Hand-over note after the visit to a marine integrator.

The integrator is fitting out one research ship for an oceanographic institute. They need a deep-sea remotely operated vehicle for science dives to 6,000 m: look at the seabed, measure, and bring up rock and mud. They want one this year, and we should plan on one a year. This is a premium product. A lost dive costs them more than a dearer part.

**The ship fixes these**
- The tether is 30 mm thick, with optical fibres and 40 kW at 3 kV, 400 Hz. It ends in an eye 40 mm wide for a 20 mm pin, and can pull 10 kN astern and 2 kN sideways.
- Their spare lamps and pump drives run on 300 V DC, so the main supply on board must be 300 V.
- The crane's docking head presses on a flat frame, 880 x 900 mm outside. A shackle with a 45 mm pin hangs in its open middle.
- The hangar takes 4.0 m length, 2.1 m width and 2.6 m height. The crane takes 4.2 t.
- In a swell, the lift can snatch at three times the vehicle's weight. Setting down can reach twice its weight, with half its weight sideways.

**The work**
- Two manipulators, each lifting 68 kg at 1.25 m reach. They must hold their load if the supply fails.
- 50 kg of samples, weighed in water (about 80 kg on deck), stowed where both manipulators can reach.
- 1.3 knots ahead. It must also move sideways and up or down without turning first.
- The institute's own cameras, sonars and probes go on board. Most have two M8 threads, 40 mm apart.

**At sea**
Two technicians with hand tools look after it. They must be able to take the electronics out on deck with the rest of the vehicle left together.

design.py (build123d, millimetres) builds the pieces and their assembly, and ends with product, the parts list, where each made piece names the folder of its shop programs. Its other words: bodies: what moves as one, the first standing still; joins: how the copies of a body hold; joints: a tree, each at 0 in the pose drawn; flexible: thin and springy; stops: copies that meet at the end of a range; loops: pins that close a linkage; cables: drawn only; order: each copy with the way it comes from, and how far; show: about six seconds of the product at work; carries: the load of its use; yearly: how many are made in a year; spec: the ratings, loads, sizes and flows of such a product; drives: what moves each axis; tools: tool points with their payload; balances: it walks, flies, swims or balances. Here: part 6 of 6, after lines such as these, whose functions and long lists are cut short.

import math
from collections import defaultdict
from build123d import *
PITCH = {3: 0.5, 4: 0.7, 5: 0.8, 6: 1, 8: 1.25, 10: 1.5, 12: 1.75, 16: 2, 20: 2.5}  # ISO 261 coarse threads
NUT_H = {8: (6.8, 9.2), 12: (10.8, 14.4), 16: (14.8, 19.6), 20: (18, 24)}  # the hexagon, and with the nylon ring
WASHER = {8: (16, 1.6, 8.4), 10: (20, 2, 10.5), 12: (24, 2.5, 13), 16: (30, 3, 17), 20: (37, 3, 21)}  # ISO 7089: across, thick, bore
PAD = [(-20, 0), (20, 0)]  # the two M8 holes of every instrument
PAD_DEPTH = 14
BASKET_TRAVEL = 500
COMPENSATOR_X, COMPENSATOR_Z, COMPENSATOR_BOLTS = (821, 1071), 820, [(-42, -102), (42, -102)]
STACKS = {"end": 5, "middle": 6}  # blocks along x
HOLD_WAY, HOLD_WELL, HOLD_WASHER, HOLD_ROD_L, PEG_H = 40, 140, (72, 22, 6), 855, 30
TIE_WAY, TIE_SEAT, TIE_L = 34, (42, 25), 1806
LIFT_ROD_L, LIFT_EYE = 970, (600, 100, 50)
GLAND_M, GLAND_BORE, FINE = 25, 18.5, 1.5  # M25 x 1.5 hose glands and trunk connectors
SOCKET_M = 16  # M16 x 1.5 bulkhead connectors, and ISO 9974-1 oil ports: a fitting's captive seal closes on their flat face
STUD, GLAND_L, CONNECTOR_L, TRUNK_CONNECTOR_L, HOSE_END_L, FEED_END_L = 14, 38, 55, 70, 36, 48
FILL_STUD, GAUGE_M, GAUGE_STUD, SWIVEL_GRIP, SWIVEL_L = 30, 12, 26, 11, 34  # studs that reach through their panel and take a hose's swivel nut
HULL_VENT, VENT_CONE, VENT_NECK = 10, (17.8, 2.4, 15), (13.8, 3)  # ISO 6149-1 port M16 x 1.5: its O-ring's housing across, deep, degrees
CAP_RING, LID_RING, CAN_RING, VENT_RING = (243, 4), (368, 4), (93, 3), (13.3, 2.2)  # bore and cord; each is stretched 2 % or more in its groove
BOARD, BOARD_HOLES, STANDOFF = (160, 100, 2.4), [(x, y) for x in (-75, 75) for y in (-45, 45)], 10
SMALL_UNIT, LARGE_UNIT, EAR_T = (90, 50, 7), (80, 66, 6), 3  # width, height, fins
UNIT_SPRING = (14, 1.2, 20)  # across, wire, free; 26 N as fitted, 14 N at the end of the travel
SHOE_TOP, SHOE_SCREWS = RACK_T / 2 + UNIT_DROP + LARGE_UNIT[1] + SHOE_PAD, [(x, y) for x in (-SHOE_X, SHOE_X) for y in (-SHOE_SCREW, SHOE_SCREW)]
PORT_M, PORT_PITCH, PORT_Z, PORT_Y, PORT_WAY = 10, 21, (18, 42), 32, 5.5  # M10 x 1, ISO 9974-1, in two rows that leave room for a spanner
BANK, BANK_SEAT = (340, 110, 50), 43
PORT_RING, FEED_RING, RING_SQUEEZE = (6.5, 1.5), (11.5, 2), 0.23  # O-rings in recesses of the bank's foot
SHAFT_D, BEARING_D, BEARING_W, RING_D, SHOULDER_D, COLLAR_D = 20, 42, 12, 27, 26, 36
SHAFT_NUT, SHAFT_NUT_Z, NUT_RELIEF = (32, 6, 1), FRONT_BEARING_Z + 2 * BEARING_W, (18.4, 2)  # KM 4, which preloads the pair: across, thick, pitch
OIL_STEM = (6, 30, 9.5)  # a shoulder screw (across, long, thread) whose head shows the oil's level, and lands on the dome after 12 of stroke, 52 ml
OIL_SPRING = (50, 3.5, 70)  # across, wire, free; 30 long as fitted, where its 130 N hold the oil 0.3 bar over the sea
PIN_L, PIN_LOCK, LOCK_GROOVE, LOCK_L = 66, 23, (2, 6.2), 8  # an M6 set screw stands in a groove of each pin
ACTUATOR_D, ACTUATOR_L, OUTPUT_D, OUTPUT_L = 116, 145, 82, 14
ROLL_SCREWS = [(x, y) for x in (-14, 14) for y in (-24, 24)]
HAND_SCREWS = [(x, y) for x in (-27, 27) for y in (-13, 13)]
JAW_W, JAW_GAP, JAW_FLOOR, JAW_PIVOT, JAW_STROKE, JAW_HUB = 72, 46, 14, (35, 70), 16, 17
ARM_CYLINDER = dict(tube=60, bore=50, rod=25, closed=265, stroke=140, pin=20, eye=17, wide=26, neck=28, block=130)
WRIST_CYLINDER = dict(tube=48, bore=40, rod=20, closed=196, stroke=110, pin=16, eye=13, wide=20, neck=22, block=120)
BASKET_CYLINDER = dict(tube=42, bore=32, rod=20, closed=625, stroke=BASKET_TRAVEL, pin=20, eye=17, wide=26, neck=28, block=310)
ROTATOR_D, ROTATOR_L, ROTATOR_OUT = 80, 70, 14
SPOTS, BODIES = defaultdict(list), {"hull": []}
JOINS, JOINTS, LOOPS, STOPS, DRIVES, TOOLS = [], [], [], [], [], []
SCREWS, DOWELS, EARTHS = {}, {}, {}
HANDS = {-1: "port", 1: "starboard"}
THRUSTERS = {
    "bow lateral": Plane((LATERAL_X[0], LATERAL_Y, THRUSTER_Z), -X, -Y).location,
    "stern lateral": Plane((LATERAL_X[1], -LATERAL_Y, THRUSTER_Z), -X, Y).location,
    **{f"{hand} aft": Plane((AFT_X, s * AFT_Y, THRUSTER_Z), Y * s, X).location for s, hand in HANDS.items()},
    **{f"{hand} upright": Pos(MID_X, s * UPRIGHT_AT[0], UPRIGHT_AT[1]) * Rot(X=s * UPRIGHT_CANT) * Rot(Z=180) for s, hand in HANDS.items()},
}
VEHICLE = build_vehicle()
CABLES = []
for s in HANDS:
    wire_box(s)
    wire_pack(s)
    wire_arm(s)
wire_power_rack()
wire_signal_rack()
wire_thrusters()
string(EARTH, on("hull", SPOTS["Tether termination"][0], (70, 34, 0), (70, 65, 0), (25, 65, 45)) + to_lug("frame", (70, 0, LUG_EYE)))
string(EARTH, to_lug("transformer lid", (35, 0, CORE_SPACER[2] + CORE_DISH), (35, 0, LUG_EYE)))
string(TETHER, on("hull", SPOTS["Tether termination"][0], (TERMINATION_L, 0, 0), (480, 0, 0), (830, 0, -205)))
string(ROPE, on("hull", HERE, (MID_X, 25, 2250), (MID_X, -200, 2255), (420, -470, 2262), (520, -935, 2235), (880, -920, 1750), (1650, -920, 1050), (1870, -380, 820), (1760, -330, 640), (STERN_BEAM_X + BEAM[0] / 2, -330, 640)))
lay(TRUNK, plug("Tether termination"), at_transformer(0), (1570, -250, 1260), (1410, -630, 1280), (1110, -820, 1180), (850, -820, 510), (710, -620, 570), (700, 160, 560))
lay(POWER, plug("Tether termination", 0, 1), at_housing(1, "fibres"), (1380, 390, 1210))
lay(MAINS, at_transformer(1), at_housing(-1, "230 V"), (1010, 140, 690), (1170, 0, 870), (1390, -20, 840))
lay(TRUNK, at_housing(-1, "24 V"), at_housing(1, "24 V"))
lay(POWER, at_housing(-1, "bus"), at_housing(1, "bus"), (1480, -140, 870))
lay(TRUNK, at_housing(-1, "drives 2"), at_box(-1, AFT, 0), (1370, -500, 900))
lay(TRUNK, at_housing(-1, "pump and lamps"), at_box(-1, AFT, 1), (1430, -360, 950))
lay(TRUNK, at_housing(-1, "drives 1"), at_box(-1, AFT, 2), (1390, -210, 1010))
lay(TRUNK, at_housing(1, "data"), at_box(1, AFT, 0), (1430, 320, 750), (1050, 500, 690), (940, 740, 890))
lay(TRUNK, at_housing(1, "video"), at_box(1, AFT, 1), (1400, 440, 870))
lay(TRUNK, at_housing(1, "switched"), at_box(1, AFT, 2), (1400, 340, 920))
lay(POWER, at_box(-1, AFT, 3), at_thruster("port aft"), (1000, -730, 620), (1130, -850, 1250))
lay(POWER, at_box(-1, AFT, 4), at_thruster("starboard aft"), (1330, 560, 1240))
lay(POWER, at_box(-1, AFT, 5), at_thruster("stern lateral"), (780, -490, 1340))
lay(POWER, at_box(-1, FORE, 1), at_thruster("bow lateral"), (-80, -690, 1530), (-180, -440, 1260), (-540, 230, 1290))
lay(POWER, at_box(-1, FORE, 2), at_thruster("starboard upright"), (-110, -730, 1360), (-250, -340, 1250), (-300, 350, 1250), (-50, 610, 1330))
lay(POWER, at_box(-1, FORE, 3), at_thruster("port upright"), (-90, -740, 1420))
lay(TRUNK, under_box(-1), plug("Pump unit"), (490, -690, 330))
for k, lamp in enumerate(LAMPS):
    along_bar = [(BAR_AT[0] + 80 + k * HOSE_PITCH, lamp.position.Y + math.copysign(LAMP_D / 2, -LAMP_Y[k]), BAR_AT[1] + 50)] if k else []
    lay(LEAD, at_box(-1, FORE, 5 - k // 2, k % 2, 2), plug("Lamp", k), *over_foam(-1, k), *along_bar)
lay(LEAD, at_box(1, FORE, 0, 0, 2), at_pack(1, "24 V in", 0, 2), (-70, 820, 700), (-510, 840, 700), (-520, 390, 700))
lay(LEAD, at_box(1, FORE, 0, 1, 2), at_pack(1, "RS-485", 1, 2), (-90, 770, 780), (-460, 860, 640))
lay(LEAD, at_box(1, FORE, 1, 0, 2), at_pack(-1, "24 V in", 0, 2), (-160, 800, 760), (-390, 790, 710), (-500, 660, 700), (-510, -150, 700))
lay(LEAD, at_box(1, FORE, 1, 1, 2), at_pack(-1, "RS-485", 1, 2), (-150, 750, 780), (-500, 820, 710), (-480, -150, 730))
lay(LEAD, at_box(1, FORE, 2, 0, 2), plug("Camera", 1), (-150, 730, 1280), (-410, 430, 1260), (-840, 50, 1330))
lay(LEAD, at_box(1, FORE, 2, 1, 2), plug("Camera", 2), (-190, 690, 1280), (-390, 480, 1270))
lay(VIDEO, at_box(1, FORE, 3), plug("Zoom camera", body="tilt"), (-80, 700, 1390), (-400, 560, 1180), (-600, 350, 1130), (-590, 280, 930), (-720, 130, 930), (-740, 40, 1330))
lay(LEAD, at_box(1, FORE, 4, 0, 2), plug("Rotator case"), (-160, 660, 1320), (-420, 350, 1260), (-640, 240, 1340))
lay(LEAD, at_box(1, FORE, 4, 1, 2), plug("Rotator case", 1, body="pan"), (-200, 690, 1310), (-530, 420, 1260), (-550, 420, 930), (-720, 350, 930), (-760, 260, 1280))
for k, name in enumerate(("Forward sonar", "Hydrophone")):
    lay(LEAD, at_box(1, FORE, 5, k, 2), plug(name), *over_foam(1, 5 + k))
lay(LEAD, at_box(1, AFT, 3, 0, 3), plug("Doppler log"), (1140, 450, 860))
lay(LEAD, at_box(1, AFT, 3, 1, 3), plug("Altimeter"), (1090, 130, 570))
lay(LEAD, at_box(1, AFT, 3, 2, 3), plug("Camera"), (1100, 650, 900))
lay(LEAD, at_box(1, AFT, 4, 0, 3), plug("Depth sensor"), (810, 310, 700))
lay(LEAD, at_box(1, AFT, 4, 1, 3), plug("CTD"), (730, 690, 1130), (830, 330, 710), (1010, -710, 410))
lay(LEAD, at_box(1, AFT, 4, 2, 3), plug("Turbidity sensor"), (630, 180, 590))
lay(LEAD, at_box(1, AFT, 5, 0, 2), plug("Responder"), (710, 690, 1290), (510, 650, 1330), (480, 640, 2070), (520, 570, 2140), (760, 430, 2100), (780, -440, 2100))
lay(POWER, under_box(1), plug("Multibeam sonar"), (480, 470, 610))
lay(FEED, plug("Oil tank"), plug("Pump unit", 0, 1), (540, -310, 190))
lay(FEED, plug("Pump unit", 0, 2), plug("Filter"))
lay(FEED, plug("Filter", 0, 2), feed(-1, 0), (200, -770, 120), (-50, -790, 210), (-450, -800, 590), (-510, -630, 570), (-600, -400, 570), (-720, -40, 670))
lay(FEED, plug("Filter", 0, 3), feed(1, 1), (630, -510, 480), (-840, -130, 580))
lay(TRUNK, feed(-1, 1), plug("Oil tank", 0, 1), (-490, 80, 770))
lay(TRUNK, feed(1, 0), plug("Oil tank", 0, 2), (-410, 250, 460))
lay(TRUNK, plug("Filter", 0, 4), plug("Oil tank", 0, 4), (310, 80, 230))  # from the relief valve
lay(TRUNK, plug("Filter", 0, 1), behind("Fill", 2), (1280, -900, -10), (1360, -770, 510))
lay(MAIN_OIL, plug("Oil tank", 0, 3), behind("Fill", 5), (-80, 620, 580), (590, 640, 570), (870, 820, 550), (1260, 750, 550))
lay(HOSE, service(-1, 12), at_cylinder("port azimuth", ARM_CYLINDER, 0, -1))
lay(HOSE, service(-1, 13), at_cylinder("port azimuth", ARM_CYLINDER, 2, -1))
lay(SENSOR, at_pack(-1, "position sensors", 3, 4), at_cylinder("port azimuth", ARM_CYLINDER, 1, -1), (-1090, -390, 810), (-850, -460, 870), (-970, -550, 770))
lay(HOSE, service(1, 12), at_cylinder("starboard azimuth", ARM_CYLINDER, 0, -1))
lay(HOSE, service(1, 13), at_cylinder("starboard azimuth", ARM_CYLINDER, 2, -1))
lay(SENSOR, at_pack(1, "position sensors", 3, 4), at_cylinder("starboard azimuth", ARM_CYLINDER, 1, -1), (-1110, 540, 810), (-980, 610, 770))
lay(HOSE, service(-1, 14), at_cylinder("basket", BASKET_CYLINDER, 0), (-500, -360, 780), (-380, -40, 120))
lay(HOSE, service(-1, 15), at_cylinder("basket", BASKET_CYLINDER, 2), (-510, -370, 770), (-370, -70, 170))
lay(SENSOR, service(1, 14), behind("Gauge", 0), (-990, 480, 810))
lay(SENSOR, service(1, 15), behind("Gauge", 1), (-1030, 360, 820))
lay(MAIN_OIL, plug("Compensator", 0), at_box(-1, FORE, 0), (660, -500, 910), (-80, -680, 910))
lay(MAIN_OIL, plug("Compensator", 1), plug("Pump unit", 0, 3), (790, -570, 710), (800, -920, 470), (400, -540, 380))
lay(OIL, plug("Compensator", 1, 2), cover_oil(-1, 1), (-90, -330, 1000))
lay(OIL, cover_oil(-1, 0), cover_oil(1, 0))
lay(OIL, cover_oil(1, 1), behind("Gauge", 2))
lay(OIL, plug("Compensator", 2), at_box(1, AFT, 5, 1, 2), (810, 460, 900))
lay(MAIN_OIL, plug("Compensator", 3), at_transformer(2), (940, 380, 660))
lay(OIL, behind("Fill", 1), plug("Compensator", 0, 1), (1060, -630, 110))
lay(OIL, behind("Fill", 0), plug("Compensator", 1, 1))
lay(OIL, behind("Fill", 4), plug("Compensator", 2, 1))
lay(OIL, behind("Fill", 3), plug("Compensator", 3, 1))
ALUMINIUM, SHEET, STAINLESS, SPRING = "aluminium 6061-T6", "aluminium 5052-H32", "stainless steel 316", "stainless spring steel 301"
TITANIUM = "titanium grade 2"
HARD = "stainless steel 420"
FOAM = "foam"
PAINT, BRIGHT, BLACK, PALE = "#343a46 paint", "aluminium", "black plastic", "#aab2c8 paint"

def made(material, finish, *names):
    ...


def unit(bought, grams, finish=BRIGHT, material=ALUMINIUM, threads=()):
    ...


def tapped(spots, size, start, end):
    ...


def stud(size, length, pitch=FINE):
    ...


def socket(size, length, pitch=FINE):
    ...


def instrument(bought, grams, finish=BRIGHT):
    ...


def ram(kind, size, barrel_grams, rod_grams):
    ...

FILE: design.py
def at_work(turns, basket, pan, tilt, *arms):
    axes = ("azimuth", "shoulder", "elbow", "roll", "wrist", "wrist roll", "jaw")
    return {**{f"{name} propeller": 360 * turns for name in THRUSTERS}, "basket": basket, "pan": pan, "tilt": tilt, **{f"{hand} {axis}": value for hand, arm in zip(HANDS.values(), arms) for axis, value in zip(axes, arm)}}


ROLL_UNIT = "helical rotary hydraulic actuator 270 degrees, 450 N m at 207 bar, with angle sensor, check valves and port reliefs, six-way rotary feed and slip ring"
WRIST_UNIT = "gerotor wrist motor 205 N m at 207 bar, with angle sensor and spring-applied holding brake, and jaw cylinder 50/20 x 16 on a rotary feed, both with check valves and port reliefs"
ROTATOR_UNIT = "oil-filled subsea servo actuator 24 V 40 W, 45 N m, with brake and potentiometer"
THRUST_BEARING = "angular contact ball bearing 7004, 20 x 42 x 12"
MOTOR = "frameless brushless motor 100 x 150, 300 V 3.7 kW, with Hall sensors and thermal protector"
OUTPUT_FACE = ACTUATOR_L + OUTPUT_L
COLD_PLATE = tapped(SHOE_SCREWS, 5, LARGE_UNIT[1], LARGE_UNIT[1] - 10)
O_RINGS = {"Can": CAN_RING, "Cap": CAP_RING, "Lid": LID_RING, "Vent": VENT_RING, "Port": PORT_RING, "Feed": FEED_RING}

product = {
    "name": "Deep-sea remotely operated vehicle",
    "yearly": 1,
    "pieces": {
        **made(ALUMINIUM, PAINT, "Runner", "Runner end", "Sled post", "Gusset", "Bow sled rail", "Stern sled rail", "Floor beam", "Slide bearer", "Floor bearer", "Tail bearer", "Sled floor", "Instrument stand"),
        **made(SHEET, PAINT, "Basket tray", "Basket front", "Basket back"),
        **made(ALUMINIUM, PAINT, "Basket rail", "Basket rib", "Bow rail", "Stern rail", "Inner rail", "Cross beam", "Saddle beam", "Stern beam", "Bow post", "Stern post", "Column", "Top beam", "Top rail", "Top tie", "Outrigger"),
        **made(ALUMINIUM, PAINT, "Bow deck", "Tongue rib", "Gauge panel", "Side plate", "Box carrier", "Thruster hanger", "Thruster pylon", "Camera plate", "Tether lug", "Housing stop", "Lamp bar", "Bar bracket", "Lamp arm", "Mast"),
        **made(ALUMINIUM, PAINT, "Sled sleeve", "Bearer sleeve", "Rail sleeve", "Beam sleeve", "Lift sleeve", "Foam peg", "Bar sleeve", "Transformer shell", "Transformer base"),
        **made(FOAM, PALE, "Bow foam", "Stern foam", "Tether foam", "Bow cap", "Bow well cap", "Stern cap", "Stern well cap", "Waist foam", "Crown foam"),
        **made(FOAM, PALE, "Bow cheek", "Stern cheek", "Starboard bow cheek", "Starboard stern cheek"),
        **made("HDPE", "#4c5466 plastic", "Port bow guard", "Port stern guard", "Port bridge", "Starboard bow guard", "Starboard stern guard", "Starboard bridge", "Docking pad"),
        **made("HDPE", BLACK, "Basket slide", "Housing saddle"),

        **made(TITANIUM, "titanium", "Lift plate", "Lift eye", "Housing half", "Blank cap", "Connector cap"),
        **made(ALUMINIUM, "#4c5466 paint", "Junction box", "Box bezel", "Valve cover", "Clamp saddle", "Clamp cap", "Nozzle spider", "Tilt plate"),
        **made(ALUMINIUM, BRIGHT, "Basket clevis", "Lift pillar", "Rack disc", "Rack tray", "Rack bar", "Rack spacer", "Heat shoe", "Transformer lid", "Valve manifold", "Thruster can", "Thruster nose", "Bearing retainer", "Thruster tail", "Thruster dome"),
        **made(ALUMINIUM, BRIGHT, "Base plate", "Base post", "Anchor block", "Yoke", "Right upper arm", "Left upper arm", "Elbow", "Forearm root", "Right forearm", "Left forearm", "Knuckle", "Jaw frame"),
        **made(SHEET, BRIGHT, "Pan bracket"),
        **made(STAINLESS, "stainless steel", "Housing strap", "Thruster shaft", "Tether bolt"),
        **made(HARD, "stainless steel", "Pivot pin", "Cylinder pin", "Wrist pin", "Finger pin", "Finger"),
        **made("rubber NBR", "black rubber", "Box gasket", "Valve gasket"),
        **made("acrylic", "clear", "Box window"),
        **made("acetal (POM)", BLACK, "Nozzle", "Wet bearing", "Oil piston", "Guide ring"),
        **made("PA12", BLACK, "Propeller"),
        **made("FR4", "green", "Control board", "Relay board", "Stabiliser board"),
        # screws and rods are A4-80, and those without a lock nut go in with threadlocker
        **{name: {"bought": f"ISO4762 M{size}x{length}", "material": STAINLESS, "finish": "stainless steel"} for name, (size, length) in SCREWS.items()},
        **{
            name: {"bought": bought, "material": STAINLESS, "finish": "stainless steel"}
            for name, bought in {
                **{f"Lock nut M{size}": f"ISO7040 M{size}" for size in NUT_H},
                **{f"Washer M{size}": f"ISO7089 M{size}" for size in WASHER},
                "Thin nut": "ISO4035 M16x1.5",
                "Set screw": f"ISO4026 M6x{LOCK_L}",
                "Jaw plug": "ISO4026 M20x12",
                **{name: f"ISO2338 {size}x{length}" for name, (size, length) in DOWELS.items()},
                "Tie rod": f"ROD M16x{TIE_L}",
                "Lift rod": f"ROD M20x{LIFT_ROD_L}",
                "Foam rod": f"ROD M20x{HOLD_ROD_L}",
            }.items()
        },
        "Dowel 16x45": {"bought": "ISO2338 16x45", "material": HARD, "finish": "stainless steel"},
        **{f"{name} O-ring": {"bought": f"ORING {bore}x{cord}", "material": "rubber NBR"} for name, (bore, cord) in O_RINGS.items()},
        "Rear bearing inner ring": {"bought": "BEARING 6004"},
        "Rear bearing outer ring": {"bought": "BEARING 6004"},
        "Thrust bearing inner ring": unit(THRUST_BEARING, 20, "steel", "bearing steel 100Cr6"),
        "Thrust bearing outer ring": unit(THRUST_BEARING, 48, "steel", "bearing steel 100Cr6"),
        "Shaft seal": unit("rotary shaft seal 17 x 35 x 7, type A, nbr", 10, "black rubber", "rubber NBR"),
        "Pivot circlip": {**unit("shaft circlip DIN 471 25 x 1.2, groove 23.9 x 1.3", 1.838, "stainless steel", "stainless spring steel 301"), "flexible": True},
        "Shaft nut": unit("bearing lock nut KM 4, M20 x 1, DIN 981", 20, "steel", "steel C45", socket(SHAFT_D, SHAFT_NUT[1], SHAFT_NUT[2])),
        "Tab washer": unit("tab washer MB 4, 20 x 36 x 1, DIN 5406", 4, "steel", "steel DC01"),
        "Shoulder screw": unit("shoulder screw 6 x 30, M5, ISO 7379, stainless", 10, "stainless steel", STAINLESS, [{**tapped([(0, 0)], 5, -OIL_STEM[1], -sum(OIL_STEM[1:]))[0], "male": True}]),
        "Shoe pad": unit("thermal pad 80 x 80 x 1, 3 W/m K", 18, "light grey plastic", "silicone"),
        "Unit guide": unit("round spacer M5 x 18, plain, outside 8, stainless", 4, "stainless steel", STAINLESS),
        "Unit spring": unit(f"compression spring {UNIT_SPRING[1]} x {UNIT_SPRING[0]} x {UNIT_SPRING[2]} free, 2.9 N/mm, stainless", 2, "stainless steel", SPRING),
        "Unit washer": unit("large plain washer 5.3 x 15 x 1.2, ISO 7093", 1.5, "stainless steel", STAINLESS),
        "Rack bush": unit("flanged rubber mounting bush 10 x 14 x 6, flange 20, nbr", 1, "black rubber", "rubber NBR"),
        "Rack washer": unit("large plain washer 6.4 x 18 x 1.6, ISO 7093", 2.8, "stainless steel", STAINLESS),
        "Rod spring": unit("stack of 20 pairs of disc springs DIN 2093 A 40, 108 free, stainless", 650, "stainless steel", SPRING),
        "Tie spring": unit("stack of 12 disc springs DIN 2093 C 31.5, 22.2 free, stainless", 43, "stainless steel", SPRING),
        "Strap spring": unit("stack of 8 disc springs DIN 2093 A 25, 16.4 free, stainless", 35, "stainless steel", SPRING),
        "Oil spring": unit(f"compression spring {OIL_SPRING[1]} x {OIL_SPRING[0]} x {OIL_SPRING[2]} free, 3.3 N/mm, stainless", 65, "stainless steel", SPRING),
        "Foam washer": unit("large washer 22 x 72 x 6, ISO 7094", 175, "stainless steel", STAINLESS),
        "Post washer": unit("large plain washer 13 x 37 x 3, ISO 7093", 22, "stainless steel", STAINLESS),
        "Core spacer": unit("round spacer M12 x 10, plain, outside 24, stainless", 25, "stainless steel", STAINLESS),
        "Post band": {**unit("stainless band clamp 32 x 0.8, with buckle", 125, "stainless steel", STAINLESS), "flexible": True},
        "Shim": unit("shim ring 25 x 35 x 0.5, stainless, DIN 988", 1.85, "stainless steel", STAINLESS),
        "Propeller washer": unit("large plain washer 8.4 x 24 x 2, ISO 7093", 6, "stainless steel", STAINLESS),
        "Earth lug": unit("ring terminal M5 for 4 mm2", 2, "zinc", "copper"),
        "Cable bush": unit("push-in nylon cable bush 9 x 14 x 8", 1, BLACK, "PA6"),
        "Pivot bush": unit("flanged bush 25 x 28 x 21.5, flange 35, PTFE-lined bronze, dry running", 24, "bronze", "phosphor bronze"),
        "Tether bush": unit("flanged plain bush 20 x 23 x 11.5, flange 30, plastic", 2, BLACK, "acetal (POM)"),
        "Tether shim": unit("shim ring 20 x 28 x 0.5, stainless, DIN 988", 1.2, "stainless steel", STAINLESS),
        "Standoff": unit("male-female hexagon standoff M3 x 10 + 6, 5.5 across flats, brass", 2.23, "brass", "brass C360", [{**stud(3, 6, PITCH[3])[0], "from": [0, 0, -0.75]}] + tapped([(0, 0)], 3, STANDOFF, STANDOFF - 6)),
        **{f"{end.title()} stack": unit(f"syntactic foam for 6000 m, 560 kg/m3, stack of {2 * n} stock blocks 127 x 304.8 x 304.8", 2 * n * 6600, PALE, FOAM) for end, n in STACKS.items()},
        "Bolted stack": unit("syntactic foam for 6000 m, 560 kg/m3, stack of 10 stock blocks 127 x 304.8 x 304.8, with a bolt way of 40", 65570, PALE, FOAM),
        "Stator": unit(MOTOR, 4600, "copper", "electrical steel M270-35A"),
        "Rotor": unit(MOTOR, 3200, "steel", "electrical steel M270-35A"),
        "Diaphragm": unit("rolling diaphragm, bore 80, piston 68, flange 96, nbr", 22, "black rubber", "rubber NBR"),
        "Connector": unit("wet-mate bulkhead connector M16 x 1.5 with face O-ring and keyed plug, 600 V, 700 bar", 110, "black rubber", STAINLESS, stud(SOCKET_M, STUD)),
        "Spare connector": unit("wet-mate bulkhead connector M16 x 1.5 with face O-ring and dummy plug, 700 bar", 80, "black rubber", TITANIUM, stud(SOCKET_M, STUD)),
        "Trunk connector": unit("wet-mate bulkhead power connector M25 x 1.5 with face O-ring and coded plug, 600 V 150 A, 700 bar", 260, "black rubber", TITANIUM, stud(GLAND_M, STUD)),
        "Signal connector": unit("wet-mate bulkhead multiway connector M25 x 1.5 with face O-ring and coded plug, 50 V 25 A, 700 bar", 210, "black rubber", TITANIUM, stud(GLAND_M, STUD)),
        "Fibre penetrator": unit("optical bulkhead penetrator M25 x 1.5 with face O-ring and plug, 3 single-mode fibres, 700 bar", 190, "titanium", TITANIUM, stud(GLAND_M, STUD)),
        "Hose end": unit("stud coupling M10 x 1, ISO 9974-2 type E with captive seal, and swivel hose tail", 32, "stainless steel", STAINLESS, stud(PORT_M, 10, 1)),
        "Feed end": unit("stud coupling M16 x 1.5, ISO 9974-2 type E with captive seal, and swivel hose tail", 105, "stainless steel", STAINLESS, stud(SOCKET_M, 10)),
        "Fill end": unit("swivel hose tail M16 x 1.5, 24 degree cone, ISO 8434-1", 50, "stainless steel", STAINLESS, socket(SOCKET_M, SWIVEL_GRIP)),
        "Gauge end": unit("swivel hose tail M12 x 1.5 for a gauge, with seal", 30, "stainless steel", STAINLESS, socket(GAUGE_M, SWIVEL_GRIP)),
        "Gland": unit("oil-tight cable gland M25 x 1.5", 120, "stainless steel", STAINLESS, stud(GLAND_M, STUD)),
        "Vent plug": unit("screw plug M16 x 1.5, ISO 9974-4 type E with captive seal", 40, "stainless steel", STAINLESS, stud(SOCKET_M, 12)),
        "Hull plug": unit("screw plug M16 x 1.5, ISO 6149-4, 630 bar", 22, "titanium", TITANIUM, [{**stud(SOCKET_M, 12.5)[0], "from": [0, 0, -VENT_NECK[1] - 1]}]),
        "Fill valve": unit("flat-face oil fill valve with bulkhead stud M16 x 1.5 and dust cap, 207 bar", 75, "stainless steel", STAINLESS, stud(SOCKET_M, FILL_STUD)),
        "Fill coupling": unit("self-closing flat-face oil fill coupling, stud M16 x 1.5 with captive seal, and dust cap", 60, "stainless steel", STAINLESS, stud(SOCKET_M, 12)),
        "Gauge": unit("liquid-filled pressure gauge 63 mm, bulkhead stud M12 x 1.5", 240, "stainless steel", STAINLESS, stud(GAUGE_M, GAUGE_STUD)),
        **ram("Arm", ARM_CYLINDER, 1900, 1200),
        **ram("Wrist", WRIST_CYLINDER, 900, 550),
        **ram("Basket", BASKET_CYLINDER, 2200, 1600),
        "Roll actuator case": unit(ROLL_UNIT, 4000),
        "Roll actuator output": unit(ROLL_UNIT, 3800, "stainless steel", STAINLESS, tapped(ROLL_SCREWS, 8, OUTPUT_FACE, OUTPUT_FACE - 18)),
        "Wrist motor case": unit(WRIST_UNIT, 4000),
        "Wrist motor output": unit(WRIST_UNIT, 2900, "stainless steel", STAINLESS, tapped(HAND_SCREWS, 8, OUTPUT_FACE, OUTPUT_FACE - 18)),
        "Jaw rod": unit(WRIST_UNIT, 650, "chrome", STAINLESS),
        "Rotator case": unit(ROTATOR_UNIT, 1100, BLACK, threads=tapped(PAD, 8, 0, PAD_DEPTH)),
        "Rotator output": unit(ROTATOR_UNIT, 500, "stainless steel", STAINLESS, tapped(PAD, 8, ROTATOR_L + ROTATOR_OUT, ROTATOR_L + 2)),
        "Lamp": instrument("deep-sea metal halide lamp 300 V 400 W with ballast", 2600, "#4c5466 paint"),
        "Camera": instrument("deep-sea video camera 24 V 6 W", 2900),
        "Zoom camera": unit("deep-sea zoom camera 24 V 15 W", 8200, BRIGHT, TITANIUM),
        "CTD": instrument("CTD probe 24 V 4 W", 3200, "white plastic"),
        "Turbidity sensor": instrument("turbidity sensor 24 V 1 W", 600, "white plastic"),
        "Depth sensor": instrument("quartz depth sensor 24 V 1 W", 3400),
        "Responder": instrument("acoustic responder head 24 V 10 W", 450),
        "Radio beacon": instrument("radio beacon with its own cells", 450),
        "Flasher": instrument("xenon flasher with its own cells", 550),
        "Hydrophone": instrument("hydrophone 24 V 1 W", 350, "black rubber"),
        "Forward sonar": instrument("scanning sonar 24 V 12 W", 2400, BLACK),
        "Altimeter": instrument("altimeter 24 V 3 W", 1700),
        "Doppler log": instrument("Doppler velocity log 24 V 20 W", 15000, "#20242c paint"),
        "Multibeam sonar": unit("multibeam sonar head 24 V 60 W", 12500, BLACK, TITANIUM),
        "Pump unit": unit("subsea hydraulic power unit 300 V 7.5 kW, pressure-compensated piston pump 207 bar 19 l/min, with driver", 72000, "#20242c paint"),
        "Oil tank": unit("spring-loaded hydraulic reservoir 9 l, filled", 26000, "#4c5466 paint"),
        "Filter": unit("pressure filter 10 um, 207 bar, with 230 bar relief valve and tank port", 8500, "#6a7388 paint"),
        "Anode": unit("zinc anode 170 x 60 x 50", 2700, "zinc", "zinc"),
        "Trim lead": unit("lead trim weight 190 x 190 x 50", 20300, "#4c5466 paint", "lead"),
        "Compensator": unit("spring-loaded oil compensator 4 l, 0.3 bar, with 0.6 bar relief valve, filled", 10000, "#4c5466 paint", threads=tapped(COMPENSATOR_BOLTS, 10, 0, 22)),
        "Transformer": unit("toroidal transformer 3 kV to 230 V, 400 Hz, 40 kVA", 128000, "copper", "electrical steel M270-35A"),
        "Valve bank": unit("bank of 8 proportional valves 24 V 10 W, 207 bar, each with its pressure setting", 9000, "steel", STAINLESS, tapped(BOARD_HOLES, 3, BANK[2], BANK[2] - 8)),
        "Terminal rail": unit("terminal strip, 20 ways, 600 V 150 A, on its rail", 1300, "light grey plastic", "PA6"),
        "Tether termination": unit("tether termination with bend restrictor, 3 kV", 4800, "#6a7388 paint", STAINLESS),
        "Rectifier": unit("rectifier with normally open contactor (24 V coil), precharge and fused, switched outputs, 300 V 130 A", 3400, threads=COLD_PLATE),
        "Thruster driver": unit("three-axis brushless driver 300 V, 3 x 25 A", 2900, threads=COLD_PLATE),
        "Computer": unit("PC/104 control computer 24 V 30 W", 1700),
        "Video multiplexer": unit("video multiplexer, 8 channels, 24 V 12 W", 1300),
        "Inertial unit": unit("inertial navigation unit 24 V 15 W", 2600),
        "24 V converter": unit("AC/DC converter 230 V 47 to 440 Hz to 24 V 600 W, with fused input, loop-through terminals and fused outputs", 1200),
        "Insulation monitor": unit("insulation monitor 12 V 3 W", 450),
        "Fibre multiplexer": unit("fibre multiplexer 12 V 8 W", 500),
        "Ethernet switch": unit("Ethernet switch 12 V 5 W", 450),
        "Serial server": unit("serial server, 16 ports, 5 V 6 W", 500),
    },
    "bodies": BODIES,
    "joins": JOINS,
    "joints": JOINTS,
    "loops": LOOPS,
    "stops": STOPS,
    "drives": DRIVES,
    "tools": TOOLS,
    "carries": [{"on": ["Basket tray-1"], "newtons": 1000}],
    "balances": True,  # it swims
    # Rails
    #   3 kV 400 Hz, 3 x 8 A: ship, tether, termination, transformer. The stop button on the ship's console opens its contactor and cuts every drive.
    #   230 V 400 Hz, 3 x 100 A: transformer, 16 mm2 trunk to socket "230 V" of the port housing. There it branches: to both 24 V converters (3 A each), and
    #     to the contactor and fuses of the rectifier. So the ship's supply alone starts boards, computer and fibre link, and these then close the contactor.
    #     An insulation monitor watches this rail and the next; frame, transformer case, racks, junction boxes and thrusters each have an earth wire and its screw.
    #   300 V, 130 A: rectifier. Two three-axis drivers (3 x 25 A each; a thruster draws 13 A, 22 A at peak) send phases and Hall signals down the trunks
    #     "drives 1" and "drives 2" to the port box, and a 4 mm2 cable goes on to each thruster. The rectifier's switched outputs go down the trunk
    #     "pump and lamps" to that box, and on to the pump unit (25 A) and four lamps (1.4 A each). Two control boards work the contactor, these outputs
    #     and the drivers' enable.
    #   24 V, 2 x 25 A: two converters in the port housing, on 230 V. Their fused outputs feed its boards and, by the trunk "24 V", the starboard housing.
    #     There two relay boards (7 A in, 3 A an output) switch cameras, pan and tilt (1.7 A each, with brake and potentiometer), sonars, log, altimeter,
    #     probes and responder. The trunk "switched" takes these outputs, and an unswitched line for both valve packs, to the starboard box.
    #     The relays drop when the bus falls silent.
    #   12 V and 5 V, 3 A: stabiliser boards, for the units of each rack.
    #   Valve packs: a control board in each switches 8 of its 16 coils at once (0.4 A each), and reads the position sensors of its arm, over one lead each to the
    #     azimuth, shoulder and elbow cylinders and a bus to the forearm. Without current the valves centre, and check valves hold every joint.
    #     The control boards have no hollow part, and bear the sea's pressure in oil.
    #   Oil, 207 bar, 19 l/min: tank, pump, filter, both manifolds, two hoses to each actuator, and back to the tank, as does a line from the relief valve.
    #     From the bow, each valve owns two ports side by side: shoulder, forearm roll, wrist bend, wrist roll, jaw, elbow, azimuth. The eighth works the basket in
    #     the port pack, and two gauges in the starboard one. The wrist motor's own working pressure lifts its brake.
    #   Data: three fibres in the tether, through the optical penetrator to the multiplexer in the starboard housing. From the computer RS-485 runs to the relay
    #     boards, by the link "bus" to the control boards and drivers of the port housing, and by the trunk "data" to the valve packs; the sensors answer on that
    #     trunk, and the cameras on the trunk "video". Power and signal plugs are coded, and don't fit each other's sockets.
    # Boxes, transformer case, pump motor and valve covers are full of oil, which four compensators hold 0.3 bar over the sea, as a sprung piston does
    # in each thruster, so that their walls feel no depth. A thruster is filled through its coupling, with the bleed plug uppermost until the air is out, and then
    # until the piston's stem stands 12 out of the dome; the oil is left out
    "cables": CABLES,
    "order": VEHICLE.steps,
    "show": [
        {"move": at_work(1, 250, 0, -15, (0, 5, 10, 0, 0, 0, 0), (0, 5, 10, 0, 0, 0, 0)), "seconds": 0.9},
        {"light": True, "seconds": 0.3},
        {"move": at_work(2, BASKET_TRAVEL, 20, -15, (0, 35, 65, 60, -30, 0, JAW_STROKE), (0, 25, 70, -60, -60, 0, 0)), "seconds": 1.1},
        {"move": at_work(3, BASKET_TRAVEL, 25, -5, (-10, 95, 120, 75, -15, 90, JAW_STROKE), (15, 40, 95, -75, -90, 180, JAW_STROKE)), "seconds": 1.2},
        {"move": at_work(4, BASKET_TRAVEL, 25, -5, (-10, 95, 120, 75, -15, 90, 4), (15, 40, 95, -75, -90, 270, 0)), "seconds": 0.5},
        {"move": at_work(5, BASKET_TRAVEL, 0, 5, (-45, 15, 45, 75, -15, 0, 4), (0, 20, 70, -75, -60, 270, 0)), "seconds": 1.3},
        {"move": at_work(6, BASKET_TRAVEL, 0, 5, (-45, 15, 45, 75, -15, 0, JAW_STROKE), (0, 20, 70, -75, -60, 270, 0)), "seconds": 0.7},
    ],
    # 300 V is the bus behind the transformer, while the tether brings 3 kV
    "spec": {"grams": 3667000, "size": [3300, 1800, 2200], "volts": 300, "watts": 40000},
}
